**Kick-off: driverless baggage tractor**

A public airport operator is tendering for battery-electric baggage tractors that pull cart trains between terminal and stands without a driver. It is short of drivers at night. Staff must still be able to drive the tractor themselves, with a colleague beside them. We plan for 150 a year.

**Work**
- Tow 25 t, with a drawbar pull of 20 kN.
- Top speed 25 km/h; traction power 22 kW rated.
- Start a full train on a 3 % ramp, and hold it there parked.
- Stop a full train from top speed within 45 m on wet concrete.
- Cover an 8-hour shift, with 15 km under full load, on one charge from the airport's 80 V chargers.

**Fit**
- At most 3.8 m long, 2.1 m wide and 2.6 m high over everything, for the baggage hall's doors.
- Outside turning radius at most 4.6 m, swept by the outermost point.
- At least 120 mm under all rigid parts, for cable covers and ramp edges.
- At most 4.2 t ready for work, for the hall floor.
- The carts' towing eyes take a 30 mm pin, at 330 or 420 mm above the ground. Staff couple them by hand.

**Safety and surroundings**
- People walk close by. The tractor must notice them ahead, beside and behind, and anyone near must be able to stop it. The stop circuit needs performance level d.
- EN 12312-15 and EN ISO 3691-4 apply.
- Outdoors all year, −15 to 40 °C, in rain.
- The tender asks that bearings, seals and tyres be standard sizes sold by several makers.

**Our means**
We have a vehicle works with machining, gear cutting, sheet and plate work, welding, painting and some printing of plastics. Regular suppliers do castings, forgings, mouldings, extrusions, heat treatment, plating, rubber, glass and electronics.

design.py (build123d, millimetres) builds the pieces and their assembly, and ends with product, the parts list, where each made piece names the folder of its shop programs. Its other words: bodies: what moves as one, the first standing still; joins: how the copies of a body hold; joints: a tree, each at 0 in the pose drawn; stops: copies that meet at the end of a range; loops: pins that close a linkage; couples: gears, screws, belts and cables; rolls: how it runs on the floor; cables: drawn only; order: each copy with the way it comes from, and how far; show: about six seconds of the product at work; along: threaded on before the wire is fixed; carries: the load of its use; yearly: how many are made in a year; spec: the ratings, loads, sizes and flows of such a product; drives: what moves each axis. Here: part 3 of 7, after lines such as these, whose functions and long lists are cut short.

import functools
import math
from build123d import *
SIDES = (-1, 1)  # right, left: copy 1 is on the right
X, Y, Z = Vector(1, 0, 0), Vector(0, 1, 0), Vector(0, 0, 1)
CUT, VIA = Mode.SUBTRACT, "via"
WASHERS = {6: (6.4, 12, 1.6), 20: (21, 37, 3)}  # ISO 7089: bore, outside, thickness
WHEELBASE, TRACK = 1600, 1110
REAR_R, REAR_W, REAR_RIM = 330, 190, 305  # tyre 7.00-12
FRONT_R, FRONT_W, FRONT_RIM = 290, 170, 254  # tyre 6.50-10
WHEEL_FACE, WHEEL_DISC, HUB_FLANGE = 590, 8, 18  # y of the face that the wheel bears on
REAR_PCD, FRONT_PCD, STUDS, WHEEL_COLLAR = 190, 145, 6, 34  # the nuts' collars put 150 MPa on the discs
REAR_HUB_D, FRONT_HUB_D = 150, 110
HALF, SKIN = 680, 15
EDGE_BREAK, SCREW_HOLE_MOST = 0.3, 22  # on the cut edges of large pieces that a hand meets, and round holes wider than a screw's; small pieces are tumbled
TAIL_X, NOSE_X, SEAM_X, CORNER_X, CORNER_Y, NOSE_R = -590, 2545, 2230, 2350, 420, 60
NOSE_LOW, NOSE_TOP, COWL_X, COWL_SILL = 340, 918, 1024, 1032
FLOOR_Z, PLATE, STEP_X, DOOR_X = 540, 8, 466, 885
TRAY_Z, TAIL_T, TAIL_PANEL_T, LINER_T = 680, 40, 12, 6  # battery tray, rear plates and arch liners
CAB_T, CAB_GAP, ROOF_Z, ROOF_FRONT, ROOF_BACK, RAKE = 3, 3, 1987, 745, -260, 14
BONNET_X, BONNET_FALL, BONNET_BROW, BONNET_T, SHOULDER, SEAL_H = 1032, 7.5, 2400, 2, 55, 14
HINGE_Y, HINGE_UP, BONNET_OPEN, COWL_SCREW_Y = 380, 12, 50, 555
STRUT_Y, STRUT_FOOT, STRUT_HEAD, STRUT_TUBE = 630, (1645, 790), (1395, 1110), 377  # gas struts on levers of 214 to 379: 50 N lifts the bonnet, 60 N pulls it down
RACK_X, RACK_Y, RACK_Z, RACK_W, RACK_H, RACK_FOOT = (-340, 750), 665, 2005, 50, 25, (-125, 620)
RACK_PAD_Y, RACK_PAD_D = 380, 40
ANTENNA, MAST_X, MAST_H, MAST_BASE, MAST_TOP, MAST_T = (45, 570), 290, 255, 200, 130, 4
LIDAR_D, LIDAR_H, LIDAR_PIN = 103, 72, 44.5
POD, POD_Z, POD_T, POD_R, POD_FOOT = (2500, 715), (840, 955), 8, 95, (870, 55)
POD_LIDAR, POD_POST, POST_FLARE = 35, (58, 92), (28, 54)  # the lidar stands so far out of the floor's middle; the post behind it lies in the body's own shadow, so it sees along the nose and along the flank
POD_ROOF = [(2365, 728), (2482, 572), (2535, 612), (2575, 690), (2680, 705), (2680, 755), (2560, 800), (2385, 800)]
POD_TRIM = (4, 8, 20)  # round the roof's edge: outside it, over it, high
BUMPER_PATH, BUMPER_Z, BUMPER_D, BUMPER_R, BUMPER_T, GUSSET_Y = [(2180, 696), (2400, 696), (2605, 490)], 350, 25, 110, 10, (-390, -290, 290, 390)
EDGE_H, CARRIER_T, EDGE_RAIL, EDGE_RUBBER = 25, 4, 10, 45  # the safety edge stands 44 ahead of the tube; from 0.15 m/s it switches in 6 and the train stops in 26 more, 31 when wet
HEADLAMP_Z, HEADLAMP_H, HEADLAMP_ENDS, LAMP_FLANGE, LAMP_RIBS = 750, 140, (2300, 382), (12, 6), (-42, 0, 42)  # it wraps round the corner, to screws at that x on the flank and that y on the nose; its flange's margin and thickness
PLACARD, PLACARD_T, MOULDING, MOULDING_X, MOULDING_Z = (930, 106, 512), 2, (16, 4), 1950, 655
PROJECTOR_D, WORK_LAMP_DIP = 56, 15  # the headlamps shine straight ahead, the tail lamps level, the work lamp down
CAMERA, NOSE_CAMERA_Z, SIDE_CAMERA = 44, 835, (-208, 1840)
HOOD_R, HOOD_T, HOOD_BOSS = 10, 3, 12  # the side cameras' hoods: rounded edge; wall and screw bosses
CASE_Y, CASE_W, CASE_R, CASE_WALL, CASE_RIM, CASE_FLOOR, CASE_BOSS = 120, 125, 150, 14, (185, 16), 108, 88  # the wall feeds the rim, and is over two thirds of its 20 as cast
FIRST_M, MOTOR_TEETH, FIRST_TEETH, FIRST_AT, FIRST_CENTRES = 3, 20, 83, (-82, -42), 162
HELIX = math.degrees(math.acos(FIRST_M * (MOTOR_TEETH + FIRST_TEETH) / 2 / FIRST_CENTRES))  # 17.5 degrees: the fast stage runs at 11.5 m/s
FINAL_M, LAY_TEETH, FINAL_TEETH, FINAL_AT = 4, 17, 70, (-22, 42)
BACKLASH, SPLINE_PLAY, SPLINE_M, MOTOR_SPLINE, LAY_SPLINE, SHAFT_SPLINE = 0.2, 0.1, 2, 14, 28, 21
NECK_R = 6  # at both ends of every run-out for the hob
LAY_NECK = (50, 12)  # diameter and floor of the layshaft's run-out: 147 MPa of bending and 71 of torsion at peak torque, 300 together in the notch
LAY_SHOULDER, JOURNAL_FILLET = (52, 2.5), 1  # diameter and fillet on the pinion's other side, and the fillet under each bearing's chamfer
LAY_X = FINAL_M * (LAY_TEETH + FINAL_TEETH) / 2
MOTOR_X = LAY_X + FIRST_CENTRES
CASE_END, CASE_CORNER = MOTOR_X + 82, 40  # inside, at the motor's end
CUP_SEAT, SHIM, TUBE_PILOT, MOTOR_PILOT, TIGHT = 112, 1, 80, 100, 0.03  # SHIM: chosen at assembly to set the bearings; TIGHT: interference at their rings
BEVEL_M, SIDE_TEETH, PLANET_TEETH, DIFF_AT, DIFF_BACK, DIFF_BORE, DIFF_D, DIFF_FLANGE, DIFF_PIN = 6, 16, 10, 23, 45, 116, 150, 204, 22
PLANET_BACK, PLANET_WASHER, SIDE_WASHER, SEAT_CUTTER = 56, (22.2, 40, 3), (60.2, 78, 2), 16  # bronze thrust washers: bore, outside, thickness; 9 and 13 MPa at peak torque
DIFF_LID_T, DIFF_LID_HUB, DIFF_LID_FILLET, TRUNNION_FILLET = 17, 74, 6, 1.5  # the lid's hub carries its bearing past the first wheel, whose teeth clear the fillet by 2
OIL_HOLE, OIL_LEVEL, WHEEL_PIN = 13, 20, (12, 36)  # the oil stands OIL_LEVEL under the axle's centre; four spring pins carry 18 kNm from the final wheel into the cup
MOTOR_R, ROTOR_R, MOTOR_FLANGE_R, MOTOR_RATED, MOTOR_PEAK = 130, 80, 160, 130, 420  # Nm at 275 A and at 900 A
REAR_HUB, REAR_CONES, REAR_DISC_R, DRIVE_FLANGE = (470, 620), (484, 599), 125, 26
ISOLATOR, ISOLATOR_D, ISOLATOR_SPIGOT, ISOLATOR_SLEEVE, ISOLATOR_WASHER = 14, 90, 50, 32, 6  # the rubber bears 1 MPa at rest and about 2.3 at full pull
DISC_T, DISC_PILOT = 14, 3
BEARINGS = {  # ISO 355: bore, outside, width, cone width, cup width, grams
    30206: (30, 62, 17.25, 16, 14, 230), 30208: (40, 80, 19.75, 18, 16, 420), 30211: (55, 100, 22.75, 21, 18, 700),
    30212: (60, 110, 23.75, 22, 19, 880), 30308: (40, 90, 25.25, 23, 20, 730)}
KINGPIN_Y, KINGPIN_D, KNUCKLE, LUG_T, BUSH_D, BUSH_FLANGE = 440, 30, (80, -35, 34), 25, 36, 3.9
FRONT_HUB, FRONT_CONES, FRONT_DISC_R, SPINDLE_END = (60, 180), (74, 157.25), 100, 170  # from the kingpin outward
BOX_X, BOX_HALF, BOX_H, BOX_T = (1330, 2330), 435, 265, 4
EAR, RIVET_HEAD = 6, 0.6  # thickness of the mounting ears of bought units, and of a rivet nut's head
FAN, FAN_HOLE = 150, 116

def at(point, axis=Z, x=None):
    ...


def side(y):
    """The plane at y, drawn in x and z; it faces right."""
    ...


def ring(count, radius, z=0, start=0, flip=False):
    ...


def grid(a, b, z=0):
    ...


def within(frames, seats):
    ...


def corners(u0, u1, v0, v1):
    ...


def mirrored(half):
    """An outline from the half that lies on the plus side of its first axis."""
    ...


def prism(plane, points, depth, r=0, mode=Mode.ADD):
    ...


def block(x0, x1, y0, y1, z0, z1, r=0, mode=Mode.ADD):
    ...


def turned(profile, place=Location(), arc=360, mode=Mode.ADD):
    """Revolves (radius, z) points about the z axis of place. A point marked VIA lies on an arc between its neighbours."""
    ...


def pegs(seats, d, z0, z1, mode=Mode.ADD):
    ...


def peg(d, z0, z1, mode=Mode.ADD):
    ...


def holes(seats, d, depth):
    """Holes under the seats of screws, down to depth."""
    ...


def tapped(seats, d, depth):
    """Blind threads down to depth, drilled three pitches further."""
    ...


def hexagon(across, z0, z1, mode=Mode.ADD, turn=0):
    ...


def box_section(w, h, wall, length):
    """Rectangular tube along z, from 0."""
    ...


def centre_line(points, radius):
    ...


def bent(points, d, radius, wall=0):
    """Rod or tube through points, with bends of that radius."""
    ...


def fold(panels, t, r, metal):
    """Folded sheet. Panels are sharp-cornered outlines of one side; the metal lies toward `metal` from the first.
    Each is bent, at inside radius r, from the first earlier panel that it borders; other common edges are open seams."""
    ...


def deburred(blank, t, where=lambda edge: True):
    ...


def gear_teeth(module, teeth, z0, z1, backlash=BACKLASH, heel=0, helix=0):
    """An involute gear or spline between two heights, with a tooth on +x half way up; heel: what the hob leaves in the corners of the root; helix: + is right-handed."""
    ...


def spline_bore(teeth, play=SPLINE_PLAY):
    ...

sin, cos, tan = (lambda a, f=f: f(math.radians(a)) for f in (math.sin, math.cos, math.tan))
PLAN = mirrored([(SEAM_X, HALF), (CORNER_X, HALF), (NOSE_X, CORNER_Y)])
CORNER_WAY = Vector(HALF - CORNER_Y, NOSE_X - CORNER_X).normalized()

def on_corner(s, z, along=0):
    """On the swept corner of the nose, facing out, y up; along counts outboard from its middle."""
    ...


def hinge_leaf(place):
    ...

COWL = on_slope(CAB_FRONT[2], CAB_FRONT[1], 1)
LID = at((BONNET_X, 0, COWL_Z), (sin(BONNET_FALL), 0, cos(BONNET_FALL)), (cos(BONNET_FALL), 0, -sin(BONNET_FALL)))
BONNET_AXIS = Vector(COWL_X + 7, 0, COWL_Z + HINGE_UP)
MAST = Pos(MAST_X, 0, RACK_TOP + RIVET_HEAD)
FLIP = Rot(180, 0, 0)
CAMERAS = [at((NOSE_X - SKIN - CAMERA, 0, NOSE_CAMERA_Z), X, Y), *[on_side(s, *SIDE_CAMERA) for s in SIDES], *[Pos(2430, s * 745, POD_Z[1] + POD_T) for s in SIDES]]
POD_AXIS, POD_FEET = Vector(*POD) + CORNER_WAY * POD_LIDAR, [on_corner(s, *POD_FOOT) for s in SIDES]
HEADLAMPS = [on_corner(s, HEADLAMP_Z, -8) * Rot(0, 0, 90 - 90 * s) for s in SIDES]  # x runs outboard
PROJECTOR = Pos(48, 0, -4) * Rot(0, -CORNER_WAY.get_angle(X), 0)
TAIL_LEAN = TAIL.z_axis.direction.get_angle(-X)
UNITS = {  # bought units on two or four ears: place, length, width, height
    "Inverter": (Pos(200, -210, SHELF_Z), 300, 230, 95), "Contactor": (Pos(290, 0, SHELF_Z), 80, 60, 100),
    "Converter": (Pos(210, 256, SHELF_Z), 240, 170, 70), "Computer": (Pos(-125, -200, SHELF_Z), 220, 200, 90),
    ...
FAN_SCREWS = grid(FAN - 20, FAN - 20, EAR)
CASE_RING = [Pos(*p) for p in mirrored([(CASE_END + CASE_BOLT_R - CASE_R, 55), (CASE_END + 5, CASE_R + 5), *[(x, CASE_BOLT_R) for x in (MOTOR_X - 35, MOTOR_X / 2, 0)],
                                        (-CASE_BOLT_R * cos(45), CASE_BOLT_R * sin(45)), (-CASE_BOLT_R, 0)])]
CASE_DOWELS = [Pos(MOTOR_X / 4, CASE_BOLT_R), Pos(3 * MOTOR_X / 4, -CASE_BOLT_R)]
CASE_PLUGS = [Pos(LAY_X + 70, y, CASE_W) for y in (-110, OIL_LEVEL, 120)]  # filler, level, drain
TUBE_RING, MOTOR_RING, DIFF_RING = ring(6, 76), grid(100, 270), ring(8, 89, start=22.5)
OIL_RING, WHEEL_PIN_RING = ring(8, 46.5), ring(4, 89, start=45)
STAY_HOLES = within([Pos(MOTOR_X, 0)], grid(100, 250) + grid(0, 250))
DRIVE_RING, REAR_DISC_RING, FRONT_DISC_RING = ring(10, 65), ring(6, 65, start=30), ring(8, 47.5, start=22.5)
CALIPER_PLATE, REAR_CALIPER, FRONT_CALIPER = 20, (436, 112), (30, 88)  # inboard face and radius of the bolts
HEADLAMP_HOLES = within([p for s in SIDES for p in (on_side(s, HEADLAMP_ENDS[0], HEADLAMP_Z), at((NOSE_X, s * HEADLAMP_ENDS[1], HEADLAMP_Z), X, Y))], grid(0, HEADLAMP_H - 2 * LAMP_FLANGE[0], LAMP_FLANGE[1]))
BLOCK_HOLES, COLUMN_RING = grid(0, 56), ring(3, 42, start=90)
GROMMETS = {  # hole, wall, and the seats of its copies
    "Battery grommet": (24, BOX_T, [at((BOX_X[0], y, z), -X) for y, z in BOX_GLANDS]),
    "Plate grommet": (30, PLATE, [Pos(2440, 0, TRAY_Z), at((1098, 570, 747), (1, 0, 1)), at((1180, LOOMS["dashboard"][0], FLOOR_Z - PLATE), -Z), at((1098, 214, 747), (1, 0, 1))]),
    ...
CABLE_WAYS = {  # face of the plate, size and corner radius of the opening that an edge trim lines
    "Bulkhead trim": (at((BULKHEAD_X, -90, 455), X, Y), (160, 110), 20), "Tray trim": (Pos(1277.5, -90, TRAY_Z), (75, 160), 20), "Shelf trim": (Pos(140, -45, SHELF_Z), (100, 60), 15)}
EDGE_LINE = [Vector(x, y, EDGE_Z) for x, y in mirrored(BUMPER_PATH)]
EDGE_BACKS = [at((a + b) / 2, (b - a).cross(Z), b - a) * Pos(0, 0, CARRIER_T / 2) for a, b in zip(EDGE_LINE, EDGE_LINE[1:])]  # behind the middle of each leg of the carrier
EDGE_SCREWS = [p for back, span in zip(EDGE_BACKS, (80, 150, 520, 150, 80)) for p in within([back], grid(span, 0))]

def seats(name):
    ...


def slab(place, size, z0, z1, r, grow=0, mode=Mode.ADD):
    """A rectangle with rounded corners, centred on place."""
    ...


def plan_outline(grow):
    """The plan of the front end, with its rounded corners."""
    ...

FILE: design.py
def make_bonnet_seal():
    with BuildPart() as part:
        extrude(plan_outline(0) - plan_outline(-SKIN), ROOF_Z, dir=Z)
        prism(side(HALF), [(BONNET_X, COWL_SILL), (SEAM_X, NOSE_TOP), (NOSE_X, NOSE_TOP), (NOSE_X, NOSE_TOP + SEAL_H - 1.6), (SEAM_X, NOSE_TOP + SEAL_H - 1.6), (SEAM_X, NOSE_TOP + SEAL_H), (BONNET_X, COWL_SILL + SEAL_H)], 2 * HALF, mode=Mode.INTERSECT)
        block(COWL_X, BONNET_X + SKIN, SKIN - HALF, HALF - SKIN, 0, ROOF_Z, mode=CUT)  # it ends on the side plates
    return part.part


def make_hinge_base():
    pin = at(BONNET_AXIS, Y)
    with BuildPart() as part:
        prism(Plane(COWL), [(-24, 2), (24, 2), (15, 74), (-15, 74)], 6, 5)
        pegs([pin * Pos(0, 0, z) for z in (-17, 17)], 19, -7, 7)
        pegs([pin], 21, -10, 10, CUT)
        pegs([pin], 8, -24, 24)
        holes(hinge_leaf(COWL * Pos(0, 0, 6)), 6.6, 6)
    return part.part


def make_hinge_strap():
    pin = at(BONNET_AXIS, Y)
    with BuildPart() as part:
        prism(Plane(LID), [(3, -9.8), (14, -9.8), (20, -20), (76, -13), (76, 13), (20, 20), (14, 9.8), (3, 9.8)], 6)
        pegs([pin], 19, -9.8, 9.8)
        pegs([pin], 8.1, -10, 10, CUT)
        holes(hinge_leaf(LID * Pos(0, 0, 6) * Rot(0, 0, -90)), 6.6, 6)
    return part.part


def cylinder_half(d, length, eye, eye_t, pin, rod):
    """The tube of a strut or damper along z, its eye at the origin."""
    neck = 1.4 * eye
    with BuildPart() as part:
        pegs([Rot(90, 0, 0)], eye, -eye_t / 2, eye_t / 2)
        block(-eye / 4, eye / 4, -eye_t / 2, eye_t / 2, 0, neck)
        turned([(0, neck), (d / 2, neck), (d / 2, length), (rod / 2 + 0.05, length), (rod / 2 + 0.05, length - 12), (d / 2 - 2, length - 12), (d / 2 - 2, neck + 4), (0, neck + 4)])
        pegs([Rot(90, 0, 0)], pin + 0.1, -eye_t / 2, eye_t / 2, CUT)
    return part.part


def piston_half(d, length, eye, eye_t, pin, rod):
    """Its rod and piston, along -z from the other eye."""
    with BuildPart() as part:
        pegs([Rot(90, 0, 0)], eye, -eye_t / 2, eye_t / 2)
        turned([(0, 0), (rod / 2 - 0.1, 0), (rod / 2 - 0.1, -eye), (rod / 2, -eye), (rod / 2, 8 - length), (d / 2 - 2.05, 8 - length), (d / 2 - 2.05, -length), (0, -length)])
        pegs([Rot(90, 0, 0)], pin + 0.1, -eye, eye, CUT)
    return part.part


STRUT_ENDS = Vector(STRUT_FOOT[0], 0, STRUT_FOOT[1]), Vector(STRUT_HEAD[0], 0, STRUT_HEAD[1])
STRUT_WAY = (STRUT_ENDS[0] - STRUT_ENDS[1]).normalized()
STRUT_SHUT = (STRUT_ENDS[0] - STRUT_ENDS[1]).length
STRUT_OPEN = (STRUT_ENDS[0] - BONNET_AXIS - (STRUT_ENDS[1] - BONNET_AXIS).rotate(Axis.Y, -BONNET_OPEN)).length


def make_strut_tube():
    return cylinder_half(22, STRUT_TUBE, 16, 10, 8, 10)


def make_strut_rod():
    return piston_half(22, STRUT_OPEN - STRUT_TUBE + 20, 16, 10, 8, 10)


# ======== Driverless kit: rack, mast, pods and contact bumper ========

def make_rack_foot():
    with BuildPart() as part:
        high = RACK_Z - ROOF_Z - CAB_T
        turned([(4, 0), (12, 0), (12, high - 1), (11, high), (4, high)])
    return part.part


def make_rack_pad():  # keeps the front bar from drumming on the roof
    with BuildPart() as part:
        peg(RACK_PAD_D, 0, RACK_Z - ROOF_Z - CAB_T)
        fillet(part.edges().group_by(Axis.Z)[-1], 3)
    return part.part


def make_rack_rail():
    with BuildPart() as part:
        box_section(RACK_H, RACK_W, 3, RACK_X[1] - RACK_X[0])
        tops = [at((RACK_H / 2, 0, x - RACK_X[0]), X) for x in RACK_FOOT]
        holes(tops, 9, RACK_H)
        holes(tops, 15, 5)  # for the screw's head
    return part.part


def rack_bar(d=0, places=(), access=0):
    """Holes in the upper wall; access: the hole under each, for the screw's head."""
    half = RACK_Y - RACK_W / 2
    with BuildPart() as part:
        box_section(RACK_H, RACK_W, 3, 2 * half)
        chamfer([edge for end in part.faces().filter_by(Axis.Z) for edge in end.edges()], EDGE_BREAK)
        for size, s in ((d, 1), (access, -1)):
            if size:
                holes([at((s * RACK_H / 2, 0, half + y), X * s) for y in places], size, 5)
    return part.part


def make_rack_bar():
    return rack_bar()


def make_antenna_bar():
    return rack_bar(11, (-ANTENNA[1], ANTENNA[1]), 18)


def make_mast_bar():
    return rack_bar(9, (-80, 80))


def make_antenna():
    with BuildPart() as part:
        turned([(0, 0), (18, 0), (18, 8), (11, 10), (11, 50), (62, 54), (70, 60), (70, 68), (45, 82, VIA), (12, 90), (0, 90)])
        holes([FLIP], 10, 20)
    return part.part


def make_mast_base():
    with BuildPart() as part:
        block(-140, 140, -112, 112, 0, MAST_T, 10)
        peg(120, 0, MAST_T, CUT)
        holes(grid(240, 160, MAST_T), 6.6, MAST_T)
    return part.part


MAST_LEAN = math.degrees(math.atan2((MAST_BASE - MAST_TOP) / 2, MAST_H - MAST_T))
MAST_SLOPE = (MAST_H - MAST_T) / cos(MAST_LEAN) - MAST_T * tan(MAST_LEAN)
MAST_WALLS = [MAST * Rot(0, 0, a) * Pos(0, -MAST_BASE / 2, MAST_T + MAST_T * sin(MAST_LEAN)) * Rot(90 - MAST_LEAN, 0, 0) for a in (90, 270, 0, 180)]


def mast_wall(less):
    prism(Plane.XY, [(less - MAST_BASE / 2, 0), (MAST_BASE / 2 - less, 0), (MAST_TOP / 2 - less, MAST_SLOPE), (less - MAST_TOP / 2, MAST_SLOPE)], -MAST_T)


def make_mast_face():
    with BuildPart() as part:
        mast_wall(MAST_T + 0.3)
        with BuildSketch():
            with Locations(*[(x, MAST_SLOPE / 2) for x in (-28, 28)]):
                SlotOverall(180, 24, rotation=90)
        extrude(amount=-MAST_T, mode=CUT)
    return part.part


def make_mast_cheek():
    with BuildPart() as part:
        mast_wall(0)
        prism(Plane.XY, [(-45, 25), (45, 25), (30, 170), (-30, 170)], -MAST_T, 22, CUT)
    return part.part


def make_mast_top():
    with BuildPart() as part:
        block(-MAST_TOP / 2 - 4, MAST_TOP / 2 + 4, -MAST_TOP / 2 - 4, MAST_TOP / 2 + 4, 0, MAST_T, 6)
        peg(6.6, 0, MAST_T, CUT)
        holes([Pos(LIDAR_PIN, 0, MAST_T)], 4.3, MAST_T)
        holes([Pos(-35, 0, MAST_T)], 16, MAST_T)  # under the lidar's own gland
    return part.part


def make_lidar():
    r = LIDAR_D / 2
    with BuildPart() as part:
        turned([(0, 0), (r, 0), (r, 18), (r - 4, 18), (r - 4, 56), (r, 56), (r, LIDAR_H - 4), (r - 4, LIDAR_H), (0, LIDAR_H)])
        holes([FLIP], 6, 10)
        pegs([Pos(LIDAR_PIN, 0)], 4, -3.5, 0)  # keeps its heading
    return part.part


def make_lidar_window():
    with BuildPart() as part:
        turned(corners(LIDAR_D / 2 - 4, LIDAR_D / 2 - 1, 18, 56))
    return part.part


def pod_point(out, along):
    """On the left pod, from the floor's middle: out from the nose's corner, and outboard along it."""
    return POD[0] + out * CORNER_WAY.X - along * CORNER_WAY.Y, POD[1] + out * CORNER_WAY.Y + along * CORNER_WAY.X


POD_REACH = (Vector(*POD) - on_corner(1, 0).position).dot(CORNER_WAY) - POD_T
POD_ALONG = (Vector(*POD) - on_corner(1, 0).position).dot(Z.cross(CORNER_WAY))


def make_pod_floor():
    a, b = POD_R, 0.42 * POD_R
    with BuildPart() as part:
        prism(Plane.XY.offset(-POD_T / 2), [pod_point(*p) for p in [(-POD_REACH, -5 - POD_ALONG), (-b, -a), (b, -a), (a, -b), (a, b), (b, a), (-b, a), (-POD_REACH, 115 - POD_ALONG)]], POD_T)
        holes([Pos(POD_AXIS.X, POD_AXIS.Y, POD_T / 2)], 6.6, POD_T)
        holes([Pos(POD_AXIS.X + LIDAR_PIN, POD_AXIS.Y, POD_T / 2)], 4.3, POD_T)
    return part.part


def pod_roof_outline(grow=0):
    with BuildSketch() as sketch:
        Polygon(*POD_ROOF, align=None)
        fillet(sketch.vertices(), 20)
        if grow:
            offset(amount=grow)
    return sketch.sketch


def pod_roof_blank():
    down = Pos(0, 0, -POD_Z[1] - POD_T / 2)
    with BuildPart() as part:
        extrude(pod_roof_outline(), POD_T / 2, both=True)
        holes([down * CAMERAS[4]], 5.5, POD_T)
        holes([down * seats("Pod grommet")[1]], *GROMMETS["Pod grommet"][:2])
    return part.part


def make_pod_roof():
    return deburred(pod_roof_blank(), POD_T)


def make_pod_trim():  # rain runs off between its ends
    outside, over, high = POD_TRIM
    with BuildPart() as part:
        extrude(pod_roof_outline(outside) - pod_roof_outline(-over), high / 2, both=True)
        extrude(pod_roof_outline(), POD_T / 2, both=True, mode=CUT)
        with Locations(at((Vector(POD_ROOF[0]) + Vector(POD_ROOF[1])) / 2, Z, CORNER_WAY)):
            Box(2 * high, high, high, mode=CUT)
    return part.part


def make_pod_wall():  # a channel whose flanges run back to the foot as gussets; y up, z out from the nose
    (back, front), (narrow, wide) = POD_POST, POST_FLARE
    low, high = POD_Z[0] + POD_T - POD_FOOT[0], POD_Z[1] - POD_FOOT[0]
    flange = [(low, front), (high, front), (high, back), (52, back), (25, POD_T), (low, POD_T)]
    right, left = ([(s * (narrow + (wide - narrow) * (front - z) / (front - POD_T)), y, z) for y, z in flange] for s in SIDES)
    with BuildPart() as part:
        fold([right[:2] + left[1::-1], right, left], MAST_T, 1.5 * MAST_T, Z)
        holes([POD_FEET[1].inverse() * seats("Post grommet")[1]], *GROMMETS["Post grommet"][:2])
    return part.part


def make_pod_foot():
    with BuildPart() as part:
        block(-65, 65, -42, 42, 0, POD_T, 6)
        holes(grid(90, 0, POD_T), 8, POD_T)
        peg(32, 0, POD_T, CUT)  # round the grommet's lip
    return part.part


def make_camera():  # the same on both pods; it looks along +x
    with BuildPart() as part:
        block(-CAMERA / 2, CAMERA / 2, -CAMERA / 2, CAMERA / 2, 0, CAMERA, 6)
        pegs([at((CAMERA / 2, 0, CAMERA / 2), X)], 26, 0, 12)
        holes([FLIP], 5, 12)
    return part.part


def make_side_camera():
    with BuildPart() as part:
        block(-CAMERA / 2, CAMERA / 2, -CAMERA / 2, CAMERA / 2, 0, CAMERA, 6)
        peg(26, CAMERA, 64)
        holes([FLIP], 5, 12)
    return part.part


def make_nose_camera():
    with BuildPart() as part:
        block(-CAMERA / 2, CAMERA / 2, -CAMERA / 2, CAMERA / 2, 0, CAMERA + SKIN, 6)
        block(-55, 55, -23, 23, CAMERA + SKIN, CAMERA + SKIN + 8, 12)
        peg(26, CAMERA + SKIN + 8, CAMERA + SKIN + 18)
        holes(grid(84, 0, CAMERA + SKIN + 8), 5.5, 8)
    return part.part


def make_camera_hood():
    with BuildPart() as part:
        block(-46, 46, -75, 75, 0, 66, 16)
        fillet(part.faces().sort_by(Axis.Z)[-1].edges(), HOOD_R)
        block(-43, 43, -72, 72, 0, 63, 13, CUT)
        fillet(part.faces().filter_by(Axis.Z).sort_by(Axis.Z)[1].edges(), HOOD_R - HOOD_T)  # keeps the wall even
        with BuildSketch():
            with Locations(*grid(0, 116)):
                Circle(HOOD_BOSS / 2)
        extrude(amount=63)
        peg(28, 63, 66, CUT)
        holes(within(grid(0, 116), [FLIP]), 3.3, 14)
    return part.part


def make_beacon_base():
    with BuildPart() as part:
        block(-26, 26, -150, 155, 0, 16, 8)
        pegs([at((0, 95, 44), Y)], 62, 0, 60)
        holes(within(grid(0, 240), [FLIP]), 6, 12)
    return part.part


def make_beacon_lens():
    with BuildPart() as part:
        turned([(0, 0), (28, 0), (28, 235), (22, 249, VIA), (8, 255), (0, 255)], at((0, 95, 44), -Y))
    return part.part


def round_the_corner(t, margin, high):
    """A band on the nose's left corner, which ends that margin past the headlamp's screws."""
    with BuildSketch() as sketch:
        add(plan_outline(t) - plan_outline(0))
        Polygon(*corners(HEADLAMP_ENDS[0] - margin, 2 * NOSE_X, HEADLAMP_ENDS[1] - margin, 2 * HALF), align=None, mode=Mode.INTERSECT)
    extrude(sketch.sketch, high / 2, both=True)

def make_headlamp():  # the indicator lies in its outer end
    down, (margin, t) = Pos(0, 0, -HEADLAMP_Z), LAMP_FLANGE
    face = down * HEADLAMPS[1]
    with BuildPart() as part:
        round_the_corner(t, margin, HEADLAMP_H)
        round_the_corner(16, -2 * margin, HEADLAMP_H - 8)
        for y in LAMP_RIBS:
            slab(face * Pos(-50, y), (140, 26), 16, 20, 10)
        slab(face, (132, 70), -60, 0, 12)
        holes(within([down], HEADLAMP_HOLES[4:]), 6.6, t)
        pegs([face * PROJECTOR], PROJECTOR_D, 0, 70, CUT)
    return part.part


def make_nose_moulding():
    line = [(x, y, MOULDING_Z) for x, y in mirrored([(MOULDING_X, HALF), *PLAN[1:3]])]
    high, t = MOULDING
    with BuildPart() as part:
        with BuildSketch(Plane(line[0], x_dir=Y, z_dir=X)):
            with BuildLine():
                crown = ThreePointArc((0, -high / 2), (t, 0), (0, high / 2))
                Line(crown @ 1, crown @ 0)
            make_face()
        sweep(path=centre_line(line, NOSE_R + SKIN))
    return part.part


def make_headlamp_lens():
    with BuildPart() as part:
        turned([(0, 0), (PROJECTOR_D / 2, 0), (PROJECTOR_D / 2, 6), (24, 6), (15, 13, VIA), (4, 16), (0, 16)])
    return part.part


def make_tail_lamp():
    with BuildPart() as part:
        turned([(0, -70), (46, -70), (46, 0), (28, 7, VIA), (8, 10), (0, 10)], Pos(0, -8, 32) * Rot(TAIL_LEAN, 0, 0))
        split(bisect_by=Plane.XY.offset(EAR / 2))
        turned([(0, -30), (29, -30), (29, 0), (70, 0), (70, EAR), (0, EAR)])
        holes(grid(120, 0, EAR), 6.6, EAR)
    return part.part


def make_work_lamp():
    _, length, width, high = UNITS["Work lamp"]
    a = width / 2 - 8
    with BuildPart() as part:
        add(make_unit("Work lamp"))
        prism(Plane.YZ.offset(-length / 2), [(-a, high), (a, high), (a, high + 2 * a * tan(TAIL_LEAN + WORK_LAMP_DIP))], length)
    return part.part


def make_rear_lidar():  # it sees the hitch and all that lies behind the tail panel's plane
    high = UNITS["Rear lidar"][3]
    with BuildPart() as part:
        add(make_unit("Rear lidar"))
        turned([(0, high), (42, high), (31, high + 28, VIA), (6, high + 42), (0, high + 42)])
    return part.part


def make_radio_stop():  # outside the steel, where its aerial hears the ground staff's transmitters
    _, _, width, high = UNITS["Radio stop"]
    with BuildPart() as part:
        add(make_unit("Radio stop"))
        turned([(0, 0), (7, 0), (7, 35), (4, 140), (0, 140)], Pos(0, width / 2 - 10, high / 2) * Rot(TAIL_LEAN - 90, 0, 0))
    return part.part


def make_filter_fan():  # the two blow 240 m3/h through the electronics bay and out over the motor: 14 K for 1.1 kW
    with BuildPart() as part:
        slab(Location(), (FAN, FAN), 0, EAR, 8)
        slab(Location(), (FAN - 40, FAN - 20), EAR, 26, 6)
        with Locations(*[(0, y, 26) for y in range(-48, 49, 16)]):
            Box(FAN - 56, 9, 24, mode=CUT)
        peg(FAN_HOLE - 2, -50, 0)
        holes(FAN_SCREWS, 6.6, EAR)
    return part.part


BUMPER_LINE = [(x, y, BUMPER_Z) for x, y in mirrored(BUMPER_PATH)]
SHELF_TOP = BUMPER_Z + BUMPER_D / 2 + LINER_T


def make_bumper_tube():
    with BuildPart() as part:
        bent(BUMPER_LINE, BUMPER_D, BUMPER_R, 3)
    return part.part


def bumper_shelf_blank():
    with BuildPart() as part:
        with BuildSketch(Plane.XY.offset(SHELF_TOP - LINER_T)) as sketch:
            Polygon(*mirrored(BUMPER_PATH), align=None)
            fillet(sketch.vertices().filter_by_position(Axis.X, SEAM_X, 2 * NOSE_X), BUMPER_R)
            offset(amount=4, kind=Kind.INTERSECTION)
            add(plan_outline(1), mode=CUT)
        extrude(amount=LINER_T, dir=Z)
    return part.part


def make_bumper_shelf():
    return deburred(bumper_shelf_blank(), LINER_T)


def bumper_back_blank():
    with BuildPart() as part:
        prism(Plane.YZ.offset(NOSE_X), corners(-394, 394, SHELF_TOP, SHELF_TOP + 36), BUMPER_T)
        holes(seats("Bumper bolt"), 10, SKIN + BUMPER_T)
    return part.part


def make_bumper_back():
    return deburred(bumper_back_blank(), BUMPER_T)


def make_bumper_gusset():
    with BuildPart() as part:
        prism(side(LINER_T / 2), [(0, 0), (52, 0), (52, 6), (8, 36), (0, 36)], LINER_T)
    return part.part


def edge_strip(back, deep, r=0):
    """A strip under the bumper tube, from back to deep further out; r rounds its front."""
    with BuildSketch(Plane(EDGE_LINE[0], x_dir=Y, z_dir=X)) as sketch:
        Polygon(*corners(back, back + deep, -EDGE_H / 2, EDGE_H / 2), align=None)
        if r:
            fillet(sketch.vertices().group_by(Axis.X)[-1], r)
    sweep(sketch.sketch, centre_line(EDGE_LINE, BUMPER_R))


def make_edge_carrier():
    with BuildPart() as part:
        edge_strip(-CARRIER_T / 2, CARRIER_T)
        holes(EDGE_SCREWS, 5.5, CARRIER_T)
        holes([EDGE_BACKS[2]], 10, CARRIER_T)
    return part.part


def make_edge_rail():  # with the gland of the edge's lead
    with BuildPart() as part:
        edge_strip(CARRIER_T / 2, EDGE_RAIL)
        holes(EDGE_SCREWS, 5, CARRIER_T + EDGE_RAIL)
        pegs([EDGE_BACKS[2]], 9, -CARRIER_T, 2)
    return part.part


def make_safety_edge():  # the last guard against what lies under the lidars' fields, at creeping speed; its hollow chamber is drawn solid
    with BuildPart() as part:
        edge_strip(CARRIER_T / 2 + EDGE_RAIL, EDGE_RUBBER, 11)
    return part.part


# ======== Standard parts ========

@functools.cache
def standard(name):
    kind, size = name.split()
    d, *rest = map(float, size.lstrip("M").split("x"))
    across, nut, head = {5: (8, 4.7, 3.5), 6: (10, 5.2, 4), 8: (13, 6.8, 5.3), 10: (16, 8.4, 6.4), 12: (18, 10.8, 7.5), 16: (24, 14.8, 10), 20: (30, 18, 12.5)}.get(d, (0, 0, 0))
    with BuildPart() as part:
        if kind == "ISO2338":
            turned([(0, 0), (d / 2 - 1, 0), (d / 2, 1), (d / 2, rest[0] - 1), (d / 2 - 1, rest[0]), (0, rest[0])])
        elif rest:
            turned([(0, 0), (d / 2, 0), (d / 2, 0.6 - rest[0]), (d / 2 - 0.6, -rest[0]), (0, -rest[0])])
        if kind == "ISO4762":
            r = {5: 8.5, 6: 10, 8: 13, 10: 16, 12: 18}[d] / 2
            turned([(0, 0), (r, 0), (r, 0.9 * d), (r - 0.09 * d, d), (0, d)])
            hexagon(round(0.8 * d), 0.45 * d, d, CUT)
        elif kind == "ISO7380":
            r = {5: 9.5, 6: 10.5, 8: 14, 10: 17.5}[d] / 2
            turned([(0, 0), (r, 0), (r, 0.08 * d), (0.75 * r, 0.38 * d, VIA), (0.42 * r, 0.55 * d), (0, 0.55 * d)])
            hexagon(round(0.6 * d), 0.2 * d, d, CUT)
        elif kind == "TAPPING":
            turned([(0, 0), (0.96 * d, 0), (0.96 * d, 0.45 * d), (0.6 * d, 0.8 * d), (0, 0.8 * d)])
        elif kind == "ISO4026":
            hexagon(d / 2, -0.7 * d, 0, CUT)
        elif kind == "ISO4017":
            hexagon(across, 0, head)
        elif kind == "ISO7089":
            add(washer(*WASHERS[d]))
        elif not rest:
            hexagon(across, 0, d / 2 if kind == "ISO4035" else nut)
            if kind == "DIN6923":
                turned([(0, 0), (WHEEL_COLLAR / 2, 0), (WHEEL_COLLAR / 2, 2.4), (across / 2 - 1, 5), (0, 5)])
            if kind == "ISO7040":
                turned([(0, nut), (0.47 * across, nut), (0.4 * across, nut + 0.3 * d), (0, nut + 0.3 * d)])
            peg(d, 0, 2 * d, CUT)
    return part.part


def raceway(number):
    """Roller diameter, and the radius of the cup's raceway at z."""
    bore, outside = BEARINGS[number][:2]
    return 0.235 * (outside - bore), lambda z: outside / 2 - 0.19 * (outside - bore) + z * tan(14)


@functools.cache
def make_bearing_cup(number):  # its back lies on z = 0
    _, outside, _, _, wide, _ = BEARINGS[number]
    _, race = raceway(number)
    with BuildPart() as part:
        turned([(race(0), 0), (outside / 2 - 1.5, 0), (outside / 2, 1.5), (outside / 2, wide), (race(wide), wide)])
    return part.part


@functools.cache
def make_bearing_cone(number):  # inner ring with the rollers as one band; its back lies at the bearing's width
    bore, _, width, wide, _, _ = BEARINGS[number]
    roller, race = raceway(number)
    low, high = width - wide + 1.5, width - 3.5
    with BuildPart() as part:
        turned([(bore / 2, width - wide), (race(low) - 0.8 * roller, width - wide), (race(low) - 0.8 * roller, low), (race(low) - 0.03, low), (race(high) - 0.03, high),
                (race(high) - 0.65 * roller, high), (race(high) - 0.65 * roller, width), (bore / 2 + 1.5, width), (bore / 2, width - 1.5)])
    return part.part


def shaft_seal(shaft, outside, wide):  # DIN 3760 A
    with BuildPart() as part:
        turned([(shaft / 2 + 1, 0), (outside / 2, 0), (outside / 2, wide), (outside / 2 - 2, wide), (outside / 2 - 2, 2), (shaft / 2 + 3, 2), (shaft / 2 + 3, wide - 1), (shaft / 2, wide - 2)])
    return part.part


def make_rear_seal():
    return shaft_seal(90, 110, 12)


def make_front_seal():
    return shaft_seal(60, 80, 8)


def slotted_nut(d, outside, wide):  # DIN 981
    with BuildPart() as part:
        turned([(d / 2, 0), (outside / 2 - 3, 0), (outside / 2, 2), (outside / 2, wide), (d / 2, wide)])
        with PolarLocations(outside / 2, 4):
            Box(5, 6, 2 * wide, mode=CUT)
    return part.part


def make_rear_hub_nut():
    return slotted_nut(60, 80, 11)


def make_front_hub_nut():
    return slotted_nut(30, 45, 7)


def shoulder_screw(d, length, thread, depth):  # ISO 7379; the shoulder seats on z = 0
    with BuildPart() as part:
        turned([(0, -depth), (thread / 2 - 0.6, -depth), (thread / 2, 0.6 - depth), (thread / 2, 0), (d / 2, 0), (d / 2, length), (0.78 * d, length), (0.78 * d, length + 0.7 * d), (0, length + 0.7 * d)])
        hexagon(d / 2, length + 0.3 * d, length + d, CUT)
    return part.part


def make_damper_pin():
    return shoulder_screw(16, 30.2, 12, 18)


def make_strut_pin():
    return shoulder_screw(8, 10.2, 6, 11)


def washer(bore, outside, t):
    with BuildPart() as part:
        peg(outside, 0, t)
        peg(bore, 0, t, CUT)
    return part.part


def make_grommet(name):
    hole, wall, _ = GROMMETS[name]
    r, bore, lip = hole / 2, hole / 2 - max(2, hole // 15), hole / 2 + min(2.5, hole / 10)
    bead = lip if hole > 20 else r + 0.6  # the lip that is pushed through
    with BuildPart() as part:
        turned([(bore, 2), (lip - 0.8, 2), (lip, 1.2), (lip, 0), (r, 0), (r, -wall), (bead, -wall), (bead, -wall - 1.2), (bead - 0.8, -wall - 2), (bore, -wall - 2)])
    return part.part


def make_edge_trim(name):
    _, size, r = CABLE_WAYS[name]
    with BuildPart() as part:
        slab(Location(), size, -PLATE, 0, r)
        for z in (-PLATE - 2, 0):
            slab(Location(), size, z, z + 2, r, 6)
        slab(Location(), size, -PLATE - 2, 2, r, -2, CUT)
    return part.part


def make_battery_vent():
    with BuildPart() as part:
        turned([(8, -BOX_T - 2), (11, -BOX_T - 2), (12, -BOX_T), (10, -BOX_T), (10, 0), (15, 0), (15, 5), (13, 7), (0, 7), (0, 4), (8, 4)])
    return part.part


def make_rivet_nut():  # as it is before setting
    with BuildPart() as part:
        turned([(3, -13.9), (4.05, -13.9), (4.45, -13.5), (4.45, 0), (4.95, 0), (4.95, RIVET_HEAD), (3.6, RIVET_HEAD), (3.6, -7.4), (3, -7.4)])
    return part.part


def make_grease_nipple():  # DIN 71412 A
    with BuildPart() as part:
        turned([(0, -5.5), (2.4, -5.5), (3, -4.9), (3, 3), (2.45, 4.4), (2.45, 5.8), (3.25, 6.8), (3.25, 7.9), (1.6, 10.5), (1, 10.5), (1, 10), (0.8, 10), (0.45, 10.38, VIA), (0, 10.5)])
        hexagon(7, 0, 3, turn=30)
        peg(2.5, -5.5, 3, CUT)
    return part.part


def make_tube_plug():
    r = BUMPER_D / 2
    with BuildPart() as part:
        turned([(0, 4), (r - 2, 4), (r, 2), (r, 0), (r - 2.95, 0), (r - 2.95, -13), (r - 4, -15), (r - 6, -15), (r - 6, 0), (0, 0)])
    return part.part


def make_rail_plug():
    with BuildPart() as part:
        block(-RACK_H / 2, RACK_H / 2, -RACK_W / 2, RACK_W / 2, 0, 3, 4.5)
        block(3 - RACK_H / 2, RACK_H / 2 - 3, 3 - RACK_W / 2, RACK_W / 2 - 3, -12, 0, 1.5)
        block(5 - RACK_H / 2, RACK_H / 2 - 5, 5 - RACK_W / 2, RACK_W / 2 - 5, -12, 0, mode=CUT)
    return part.part


def make_end_washer():
    return washer(11, 44, 5)


def make_isolator_washer():
    return washer(21, ISOLATOR_D, ISOLATOR_WASHER)


def spring_pin(d, length):  # ISO 8752, from z = 0 down; its slot lies toward -y
    r = d / 2
    with BuildPart() as part:
        turned(mirrored([(0.6 * r, length / 2), (0.8 * r, length / 2), (r, length / 2 - 0.45 * r)]), Pos(0, 0, -length / 2))
        block(-0.12 * r, 0.12 * r, -r, 0, -length, 0, mode=CUT)
    return part.part


def make_wheel_stud():
    with BuildPart() as part:
        turned([(0, -6), (12, -6), (13, -4), (13, 0), (8.03, 0), (8.03, 14), (8, 15), (8, 44), (7, 45), (0, 45)])
    return part.part


def make_oil_plug():  # DIN 908
    with BuildPart() as part:
        turned([(0, -12), (8, -12), (8, 0), (10.5, 0), (10.5, 3), (0, 3)])
        hexagon(8, -4, 3, CUT)
    return part.part


def make_vent_plug():
    with BuildPart() as part:
        turned([(0, -12), (8, -12), (8, 0), (10.5, 0), (10.5, 3), (9, 3), (9, 18), (7, 20), (0, 20)])
        hexagon(19, 3, 9)
        peg(6, -12, 16, CUT)
        pegs([at((0, 0, 13), X)], 3, -9, 9, CUT)
    return part.part


# ======== Wheels ========

def tyre(r, width, rim):
    w, bead = width / 2, rim / 2
    half = [(bead, w - 32), (bead + 18, w - 32), (bead + 18, w - 20), (r - 70, w, VIA), (r - 28, w - 6), (r - 11, w - 15, VIA), (r - 3, w - 32), (r, 22), (r - 9, 20), (r - 9, 14), (r, 12)]
    with BuildPart() as part:
        turned(mirrored(half))
        with Locations(*[Rot(0, 0, 15 * k + 3.75 * s) * Pos(r - 4, 0, s * (w - 24)) for k in range(24) for s in SIDES]):
            Box(30, 20, 56, mode=CUT)
    return part.part


def rim(width, size, pcd, hub):
    w, bead, face = width / 2, size / 2, WHEEL_FACE - TRACK / 2
    with BuildPart() as part:
        turned([(bead + 18, 32 - w), (bead, 32 - w), (bead, w - 32), (bead + 18, w - 32), (bead + 18, w - 20), (bead + 12, w - 26), (bead - 5, w - 26), (bead - 5, face + WHEEL_DISC), (hub / 2 + 0.2, face + WHEEL_DISC),
                (hub / 2 + 0.2, face), (bead - 5, face), (bead - 5, 26 - w), (bead + 12, 26 - w), (bead + 18, 20 - w)])
        holes(ring(STUDS, pcd / 2, face + WHEEL_DISC), 17.5, WHEEL_DISC)
        holes(ring(STUDS, (pcd / 2 + bead) / 2 + 4, face + WHEEL_DISC, 30), size / 12, WHEEL_DISC)
    return part.part


def make_rear_tyre():
    return tyre(REAR_R, REAR_W, REAR_RIM)


def make_front_tyre():
    return tyre(FRONT_R, FRONT_W, FRONT_RIM)


def make_rear_rim():
    return rim(REAR_W, REAR_RIM, REAR_PCD, REAR_HUB_D)


def make_front_rim():
    return rim(FRONT_W, FRONT_RIM, FRONT_PCD, FRONT_HUB_D)


def hub(ends, cones, bearings, d, waist, face, pcd):
    (z0, z1), inner, outer = ends, BEARINGS[bearings[0]], BEARINGS[bearings[1]]
    r, flange, a, b = d / 2, pcd / 2 + 19, cones[0] + inner[2], cones[1] - outer[2]
    seat_a, seat_b = (inner[1] - TIGHT) / 2, (outer[1] - TIGHT) / 2
    turned([(seat_a + 1, z0), (r - 1, z0), (r, z0 + 1), (r, face - HUB_FLANGE), (flange, face - HUB_FLANGE), (flange, face), (r, face), (r, z1 - 1), (r - 1, z1), (seat_b + 1, z1), (seat_b, z1 - 1),
            (seat_b, b), (waist / 2, b), (waist / 2, a), (seat_a, a), (seat_a, z0 + 1)])
    holes(ring(STUDS, pcd / 2, face), 16, HUB_FLANGE)


def make_rear_hub():
    with BuildPart() as part:
        hub(REAR_HUB, REAR_CONES, (30212, 30212), REAR_HUB_D, 98, WHEEL_FACE, REAR_PCD)
        tapped(within([Pos(0, 0, REAR_HUB[1])], DRIVE_RING), 10, 24)
        tapped([Pos(0, 0, REAR_HUB[0]) * p * FLIP for p in REAR_DISC_RING], 10, 18)
    return part.part


def make_front_hub():
    with BuildPart() as part:
        hub(FRONT_HUB, FRONT_CONES, (30208, 30206), FRONT_HUB_D, 54, WHEEL_FACE - KINGPIN_Y, FRONT_PCD)
        tapped([Pos(0, 0, FRONT_HUB[0]) * p * FLIP for p in FRONT_DISC_RING], 8, 17)
    return part.part


def make_hub_cap():
    r = BEARINGS[30206][1] / 2 + 0.09  # the drawn wall gives as it is driven in
    with BuildPart() as part:
        turned([(r, -10), (r, 0), (r + 3, 0), (r + 3, 2), (r - 2, 4), (r - 5, 18), (r - 12, 23), (0, 24), (0, 22), (r - 13, 21), (r - 7, 17), (r - 4, 2), (r - 2, 0), (r - 2, -10)])
    return part.part


def brake_disc(r, bore, hub_d, bolts, d):  # z = 0 lies on the hub's end
    back = DISC_PILOT - DISC_T
    with BuildPart() as part:
        turned([(bore / 2, back), (r - EDGE_BREAK, back), (r, back + EDGE_BREAK), (r, DISC_PILOT - EDGE_BREAK), (r - EDGE_BREAK, DISC_PILOT), (hub_d / 2 + 0.05, DISC_PILOT), (hub_d / 2 + 0.05, 0), (bore / 2, 0)])
        holes(bolts, d, DISC_T)
    return part.part


def make_rear_disc():
    return brake_disc(REAR_DISC_R, 104, REAR_HUB_D, REAR_DISC_RING, 11)


def make_front_disc():
    return brake_disc(FRONT_DISC_R, 70, FRONT_HUB_D, FRONT_DISC_RING, 9)


def caliper(disc_r, hub_d, hub_end, mount):
    face, bolts = mount
    z0, z1, r0, r1 = hub_end + DISC_PILOT - DISC_T - 0.3, hub_end + DISC_PILOT + 0.3, hub_d / 2 + 7, disc_r + 18
    with BuildPart() as part:
        turned([(r0, face), (r1, face), (r1, z1 + 18), (r1 - 10, z1 + 26), (r0, z1 + 26), (r0, z1), (disc_r + 3, z1), (disc_r + 3, z0), (r0, z0)], arc=64)
        pegs([Pos((r0 + disc_r) / 2 + 4, 0, z1 + 26)], 38, 0, 8)
        holes([Pos(bolts, 0, face) * p * FLIP for p in BLOCK_HOLES], 12, 17)
    return part.part


def make_rear_caliper():
    return caliper(REAR_DISC_R, REAR_HUB_D, REAR_HUB[0], REAR_CALIPER)


def make_front_caliper():
    return caliper(FRONT_DISC_R, FRONT_HUB_D, FRONT_HUB[0], FRONT_CALIPER)


# ======== Drive axle: a helical and a spur stage and a bevel differential in a split iron case; all ========

def case_outline(r, z):
    """Round about the axle, square with rounded corners at the motor."""
    end = CASE_END + r - CASE_R
    with BuildSketch(Plane.XY.offset(z)) as sketch:
        with BuildLine():
            FilletPolyline((0, -r), (end, -r), (end, r), (0, r), radius=CASE_CORNER + r - CASE_R)
            ThreePointArc((0, r), (-r, 0), (0, -r))
        make_face()
    return sketch.sketch


def case_shell(stock=0):
    """One pattern serves both halves; stock stands on the joint and the outer face."""
    with BuildPart() as part:
        extrude(case_outline(CASE_RIM[0] + stock * tan(2), -stock), CASE_RIM[1] + stock, taper=2)
        extrude(case_outline(CASE_R + CASE_WALL, 0), CASE_W + stock, taper=2)
        fillet(part.faces().filter_by(Axis.Z).filter_by_position(Axis.Z, 1, CASE_BOSS)[0].inner_wires()[0].edges(), 2)
    return part.part


def case_room(stock=0):
    with BuildPart() as part:
        extrude(case_outline(CASE_R + stock * tan(2), -stock), CASE_FLOOR + stock, taper=2)
        for x, number in ((0, 30211), (LAY_X, 30308)):
            r = BEARINGS[number][1] / 2 + 12
            turned([(0, CASE_BOSS), (r, CASE_BOSS), (r + 2, CASE_FLOOR), (0, CASE_FLOOR)], Pos(x, 0, 0), mode=CUT)
        fillet(part.faces().sort_by(Axis.Z)[-1].edges(), 4)
    return part.part


def case_half(s):
    with BuildPart() as part:
        add(case_shell())
        add(case_room(), mode=CUT)
        chamfer([edge for k in (0, -1) for edge in part.faces().sort_by(Axis.Z)[k].outer_wire().edges()], EDGE_BREAK)
        for x, number in ((0, 30211), (LAY_X, 30308)):
            pegs([Pos(x, 0)], BEARINGS[number][1] - TIGHT, CASE_BOSS, CUP_SEAT + SHIM * (s > 0), CUT)
        peg(TUBE_PILOT, CUP_SEAT, CASE_W, CUT)
        pegs([Pos(LAY_X, 0)], 70, CUP_SEAT, CUP_SEAT + 2, CUT)
        pegs(TUBE_RING, 12, CASE_FLOOR - 1, CASE_W, CUT)
        pegs(CASE_RING, 10 if s < 0 else 11, 0, CASE_RIM[1], CUT)
        pegs([Pos(p.position.X, s * p.position.Y) for p in CASE_DOWELS], 10, 0, CASE_RIM[1], CUT)
        if s < 0:
            pegs([Pos(MOTOR_X, 0)], MOTOR_PILOT, CASE_FLOOR, CASE_W, CUT)
            pegs(within([Pos(MOTOR_X, 0)], MOTOR_RING), 12, CASE_FLOOR, CASE_W, CUT)
        else:
            holes(CASE_PLUGS, 16, CASE_W - CASE_FLOOR)
            pegs(STAY_HOLES, 12, CASE_FLOOR, CASE_W, CUT)
    return part.part


def make_motor_half():
    return case_half(-1)


def make_cover_half():
    return case_half(1)


def make_motor_stator():  # z = 0 is the flange's face; the shaft points to -z
    pilot, shield, bore = MOTOR_PILOT / 2 - 0.02, MOTOR_R - 8, ROTOR_R + 0.5
    with BuildPart() as part:
        turned([(21, -5), (pilot, -5), (pilot, 0), (MOTOR_FLANGE_R, 0), (MOTOR_FLANGE_R, 14), (shield, 14), (shield, 60), (MOTOR_R, 60), (MOTOR_R, 250), (shield, 250), (shield, 275), (20.02, 275),
                (20.02, 250), (bore, 250), (bore, 30), (20.02, 30), (20.02, 0), (21, 0)])
        with Locations(*ring(24, MOTOR_R, 155, 7.5)):
            Box(12, 12, 170, mode=CUT)
        block(-MOTOR_R - 50, 15 - MOTOR_R, -55, 55, 90, 220, 10)
        pegs(MOTOR_RING, 13.5, 0, 14, CUT)
    return part.part


def make_parking_brake():  # spring-applied, with the encoder on its back
    with BuildPart() as part:
        turned([(0, 302), (21, 302), (21, 275), (115, 275), (115, 322), (110, 327), (32, 327), (32, 343), (0, 343)])
    return part.part


PINION_AT = (FIRST_AT[0] - 2, FIRST_AT[1] + 2)


def make_motor_rotor():
    shoulder, end = -CASE_W - PINION_AT[0], 0.5 - CASE_W - PINION_AT[1]
    with BuildPart() as part:
        turned([(0, shoulder), (20, shoulder), (20, 31), (ROTOR_R, 31), (ROTOR_R, 249), (20, 249), (20, 300), (0, 300)])
        gear_teeth(SPLINE_M, MOTOR_SPLINE, end, shoulder, SPLINE_PLAY)
        holes([Pos(0, 0, end) * FLIP], 10, 24)
    return part.part


def make_motor_pinion():
    with BuildPart() as part:
        gear_teeth(FIRST_M, MOTOR_TEETH, *PINION_AT, heel=0.9, helix=HELIX)
        prism(Plane.XY.offset(PINION_AT[0]), spline_bore(MOTOR_SPLINE), PINION_AT[1] - PINION_AT[0], mode=CUT)
    return part.part


LAY_SEAT, DIFF_SEAT = CUP_SEAT - BEARINGS[30308][2], CUP_SEAT - BEARINGS[30211][2]
LAY_PINION = (FINAL_AT[0] - 3, FINAL_AT[1] + 3)
LAY_NECK_AT = (LAY_PINION[0] - NECK_R - LAY_NECK[1], LAY_PINION[0] - NECK_R)
LAY_SPLINE_AT = (-LAY_SEAT, LAY_NECK_AT[0])
HUB_RELIEF = LAY_NECK[0] / 2 + NECK_R + 0.5  # the hub clears the neck's radius and bears on the pinion's face
FIRST_HUB = [(0, -LAY_SEAT), (35, -LAY_SEAT), (35, FIRST_AT[0]), (39, FIRST_AT[1]), (39, LAY_PINION[0]), (HUB_RELIEF, LAY_PINION[0]), (HUB_RELIEF, LAY_NECK_AT[1]), (0, LAY_NECK_AT[1])]


def make_first_wheel():
    with BuildPart() as part:
        turned(FIRST_HUB)
        prism(Plane.XY.offset(-LAY_SEAT), spline_bore(LAY_SPLINE), LAY_SEAT + LAY_PINION[0], mode=CUT)
        with BuildPart():
            gear_teeth(FIRST_M, FIRST_TEETH, *FIRST_AT, helix=-HELIX)
            peg(2 * HUB_RELIEF, *FIRST_AT, CUT)
    return part.part


def lay_profile(spline, pinion):
    r, shoulder, end = (BEARINGS[30308][0] + TIGHT) / 2, LAY_SHOULDER[0] / 2, CUP_SEAT - 2
    return [(0, -end), (r - 1, -end), (r, 1 - end), (r, -LAY_SEAT), (spline, -LAY_SEAT), (spline, LAY_PINION[0]), (pinion, LAY_PINION[0]), (pinion, LAY_PINION[1]),
            (shoulder, LAY_PINION[1]), (shoulder, LAY_SEAT), (r, LAY_SEAT), (r, end - 1), (r - 1, end), (0, end)]


def make_layshaft():
    with BuildPart() as part:
        turned(lay_profile(LAY_NECK[0] / 2 + 0.2, FINAL_M * (LAY_TEETH - 2.5) / 2 - 0.2))
        for z, r in ((-LAY_SEAT, JOURNAL_FILLET), (LAY_SEAT, JOURNAL_FILLET), (LAY_PINION[1], LAY_SHOULDER[1])):
            fillet(part.edges().filter_by(GeomType.CIRCLE).filter_by_position(Axis.Z, z - 0.1, z + 0.1).sort_by(SortBy.RADIUS)[0], r)
        gear_teeth(SPLINE_M, LAY_SPLINE, *LAY_SPLINE_AT, SPLINE_PLAY)
        gear_teeth(FINAL_M, LAY_TEETH, LAY_NECK_AT[1], LAY_PINION[1], heel=1.2)
        with BuildSketch(Plane.XZ):
            with Locations((LAY_NECK[0] / 2, sum(LAY_NECK_AT) / 2)):
                RectangleRounded(LAY_NECK[0], LAY_NECK[1] + 2 * NECK_R, NECK_R, align=(Align.MIN, Align.CENTER))
        revolve(axis=Axis.Z, mode=CUT)
    return part.part


def make_final_wheel():
    (z0, z1), bore = FINAL_AT, DIFF_D / 2
    with BuildPart() as part:
        gear_teeth(FINAL_M, FINAL_TEETH, z0, z1)
        turned([(0, z0), (bore + 1, z0), (bore, z0 + 1), (bore, z1 - 1), (bore + 1, z1), (0, z1)], mode=CUT)
        pegs(DIFF_RING, 12.5, z0, z1, CUT)
        pegs(WHEEL_PIN_RING, WHEEL_PIN[0], z0, z1, CUT)
    return part.part


SIDE_HUB, TRUNNION_BORE = (60, 12), 47.5
TRUNNION_FOOT, LID_HUB_FOOT = ((BEARINGS[30211][0] + TIGHT) / 2, DIFF_SEAT), (DIFF_LID_HUB / 2, DIFF_LID_T - FINAL_AT[0])
PLANET_SEAT, PLANET_SEAT_END = PLANET_BACK + PLANET_WASHER[2] + 0.1, DIFF_AT + PLANET_WASHER[1] / 2 + 9  # four flats in the cup, open toward the lid


def trunnion(back):
    """From the shoulder of a differential bearing, round the end and in to the seat of the side gear's washer."""
    r, end = TRUNNION_FOOT[0], CUP_SEAT - 2
    return [TRUNNION_FOOT, (r, end - 1), (r - 1, end), (TRUNNION_BORE / 2, end), (TRUNNION_BORE / 2, back + SIDE_HUB[1] - 1), (SIDE_HUB[0] / 2 + 0.04, back + SIDE_HUB[1] - 1), (SIDE_HUB[0] / 2 + 0.04, back)]


def circle_at(part, r, z):
    """The edge that a corner of a turned profile makes."""
    return part.edges().filter_by(GeomType.CIRCLE).filter_by(lambda edge: math.dist((edge.radius, edge.arc_center.Z), (r, z)) < 0.01)


def cup_blank():
    (z0, z1), r, back = FINAL_AT, DIFF_D / 2 - 0.02, DIFF_AT + DIFF_BACK + SIDE_WASHER[2] + 0.1
    with BuildPart() as part:
        turned([(DIFF_BORE / 2, z0 + 0.5), (r - 1, z0 + 0.5), (r, z0 + 1.5), (r, z1), (DIFF_FLANGE / 2, z1), (DIFF_FLANGE / 2, z1 + 12), (72, z1 + 12), (72, 78), (66, 84), (35, 84), (35, DIFF_SEAT), *trunnion(back), (DIFF_BORE / 2, back)])
    return part.part


def make_differential_cup():
    z0, z1 = FINAL_AT
    with BuildPart() as part:
        add(cup_blank())
        fillet(circle_at(part, *TRUNNION_FOOT), TRUNNION_FILLET)
        with BuildSketch(Plane.XY.offset(z0)):
            with PolarLocations(PLANET_SEAT - SEAT_CUTTER / 2, 4):
                SlotCenterToCenter(PLANET_WASHER[1], SEAT_CUTTER, rotation=90)
        extrude(amount=PLANET_SEAT_END - z0, mode=CUT)
        pegs([at((0, 0, DIFF_AT), way) for way in (X, Y)], DIFF_PIN, -DIFF_D / 2, DIFF_D / 2, CUT)
        pegs(DIFF_RING, 12.5, z1, z1 + 12, CUT)
        pegs(WHEEL_PIN_RING, WHEEL_PIN[0], z1, z1 + 12, CUT)
        pegs(OIL_RING, OIL_HOLE, DIFF_AT + DIFF_BACK, DIFF_SEAT, CUT)
    return part.part


def differential_lid_blank():  # z runs to the right
    face, back, outside = -FINAL_AT[0], DIFF_BACK + SIDE_WASHER[2] - DIFF_AT + 0.1, LID_HUB_FOOT[1]
    with BuildPart() as part:
        turned([(DIFF_BORE / 2 - 4, back), (DIFF_BORE / 2 - 4, face - 4), (DIFF_BORE / 2 - 0.05, face - 4), (DIFF_BORE / 2 - 0.05, face), (DIFF_FLANGE / 2, face), (DIFF_FLANGE / 2, outside),
                LID_HUB_FOOT, (DIFF_LID_HUB / 2, DIFF_SEAT), *trunnion(back)])
    return part.part


def make_differential_lid():
    face = -FINAL_AT[0]
    with BuildPart() as part:
        add(differential_lid_blank())
        fillet(circle_at(part, *LID_HUB_FOOT), DIFF_LID_FILLET)
        fillet(circle_at(part, *TRUNNION_FOOT), TRUNNION_FILLET)
        pegs(DIFF_RING, 12, face, face + DIFF_LID_T, CUT)
        pegs(OIL_RING, OIL_HOLE, face, face + DIFF_LID_T + DIFF_LID_FILLET, CUT)
    return part.part


def pin_profile(r, z0, z1):
    return [(0, z0), (r - 1, z0), (r, z0 + 1), (r, z1 - 1), (r - 1, z1), (0, z1)]


def make_cross_pin():  # the final wheel's bore keeps all three pins in
    with BuildPart() as part:
        turned(pin_profile(DIFF_PIN / 2 - 0.02, 1 - DIFF_D / 2, DIFF_D / 2 - 1))
    return part.part


def make_half_pin():
    with BuildPart() as part:
        turned(pin_profile(DIFF_PIN / 2 - 0.02, DIFF_PIN / 2, DIFF_D / 2 - 1))
    return part.part


THRUST_L = 41.5  # it leaves each side gear 0.35 of end play
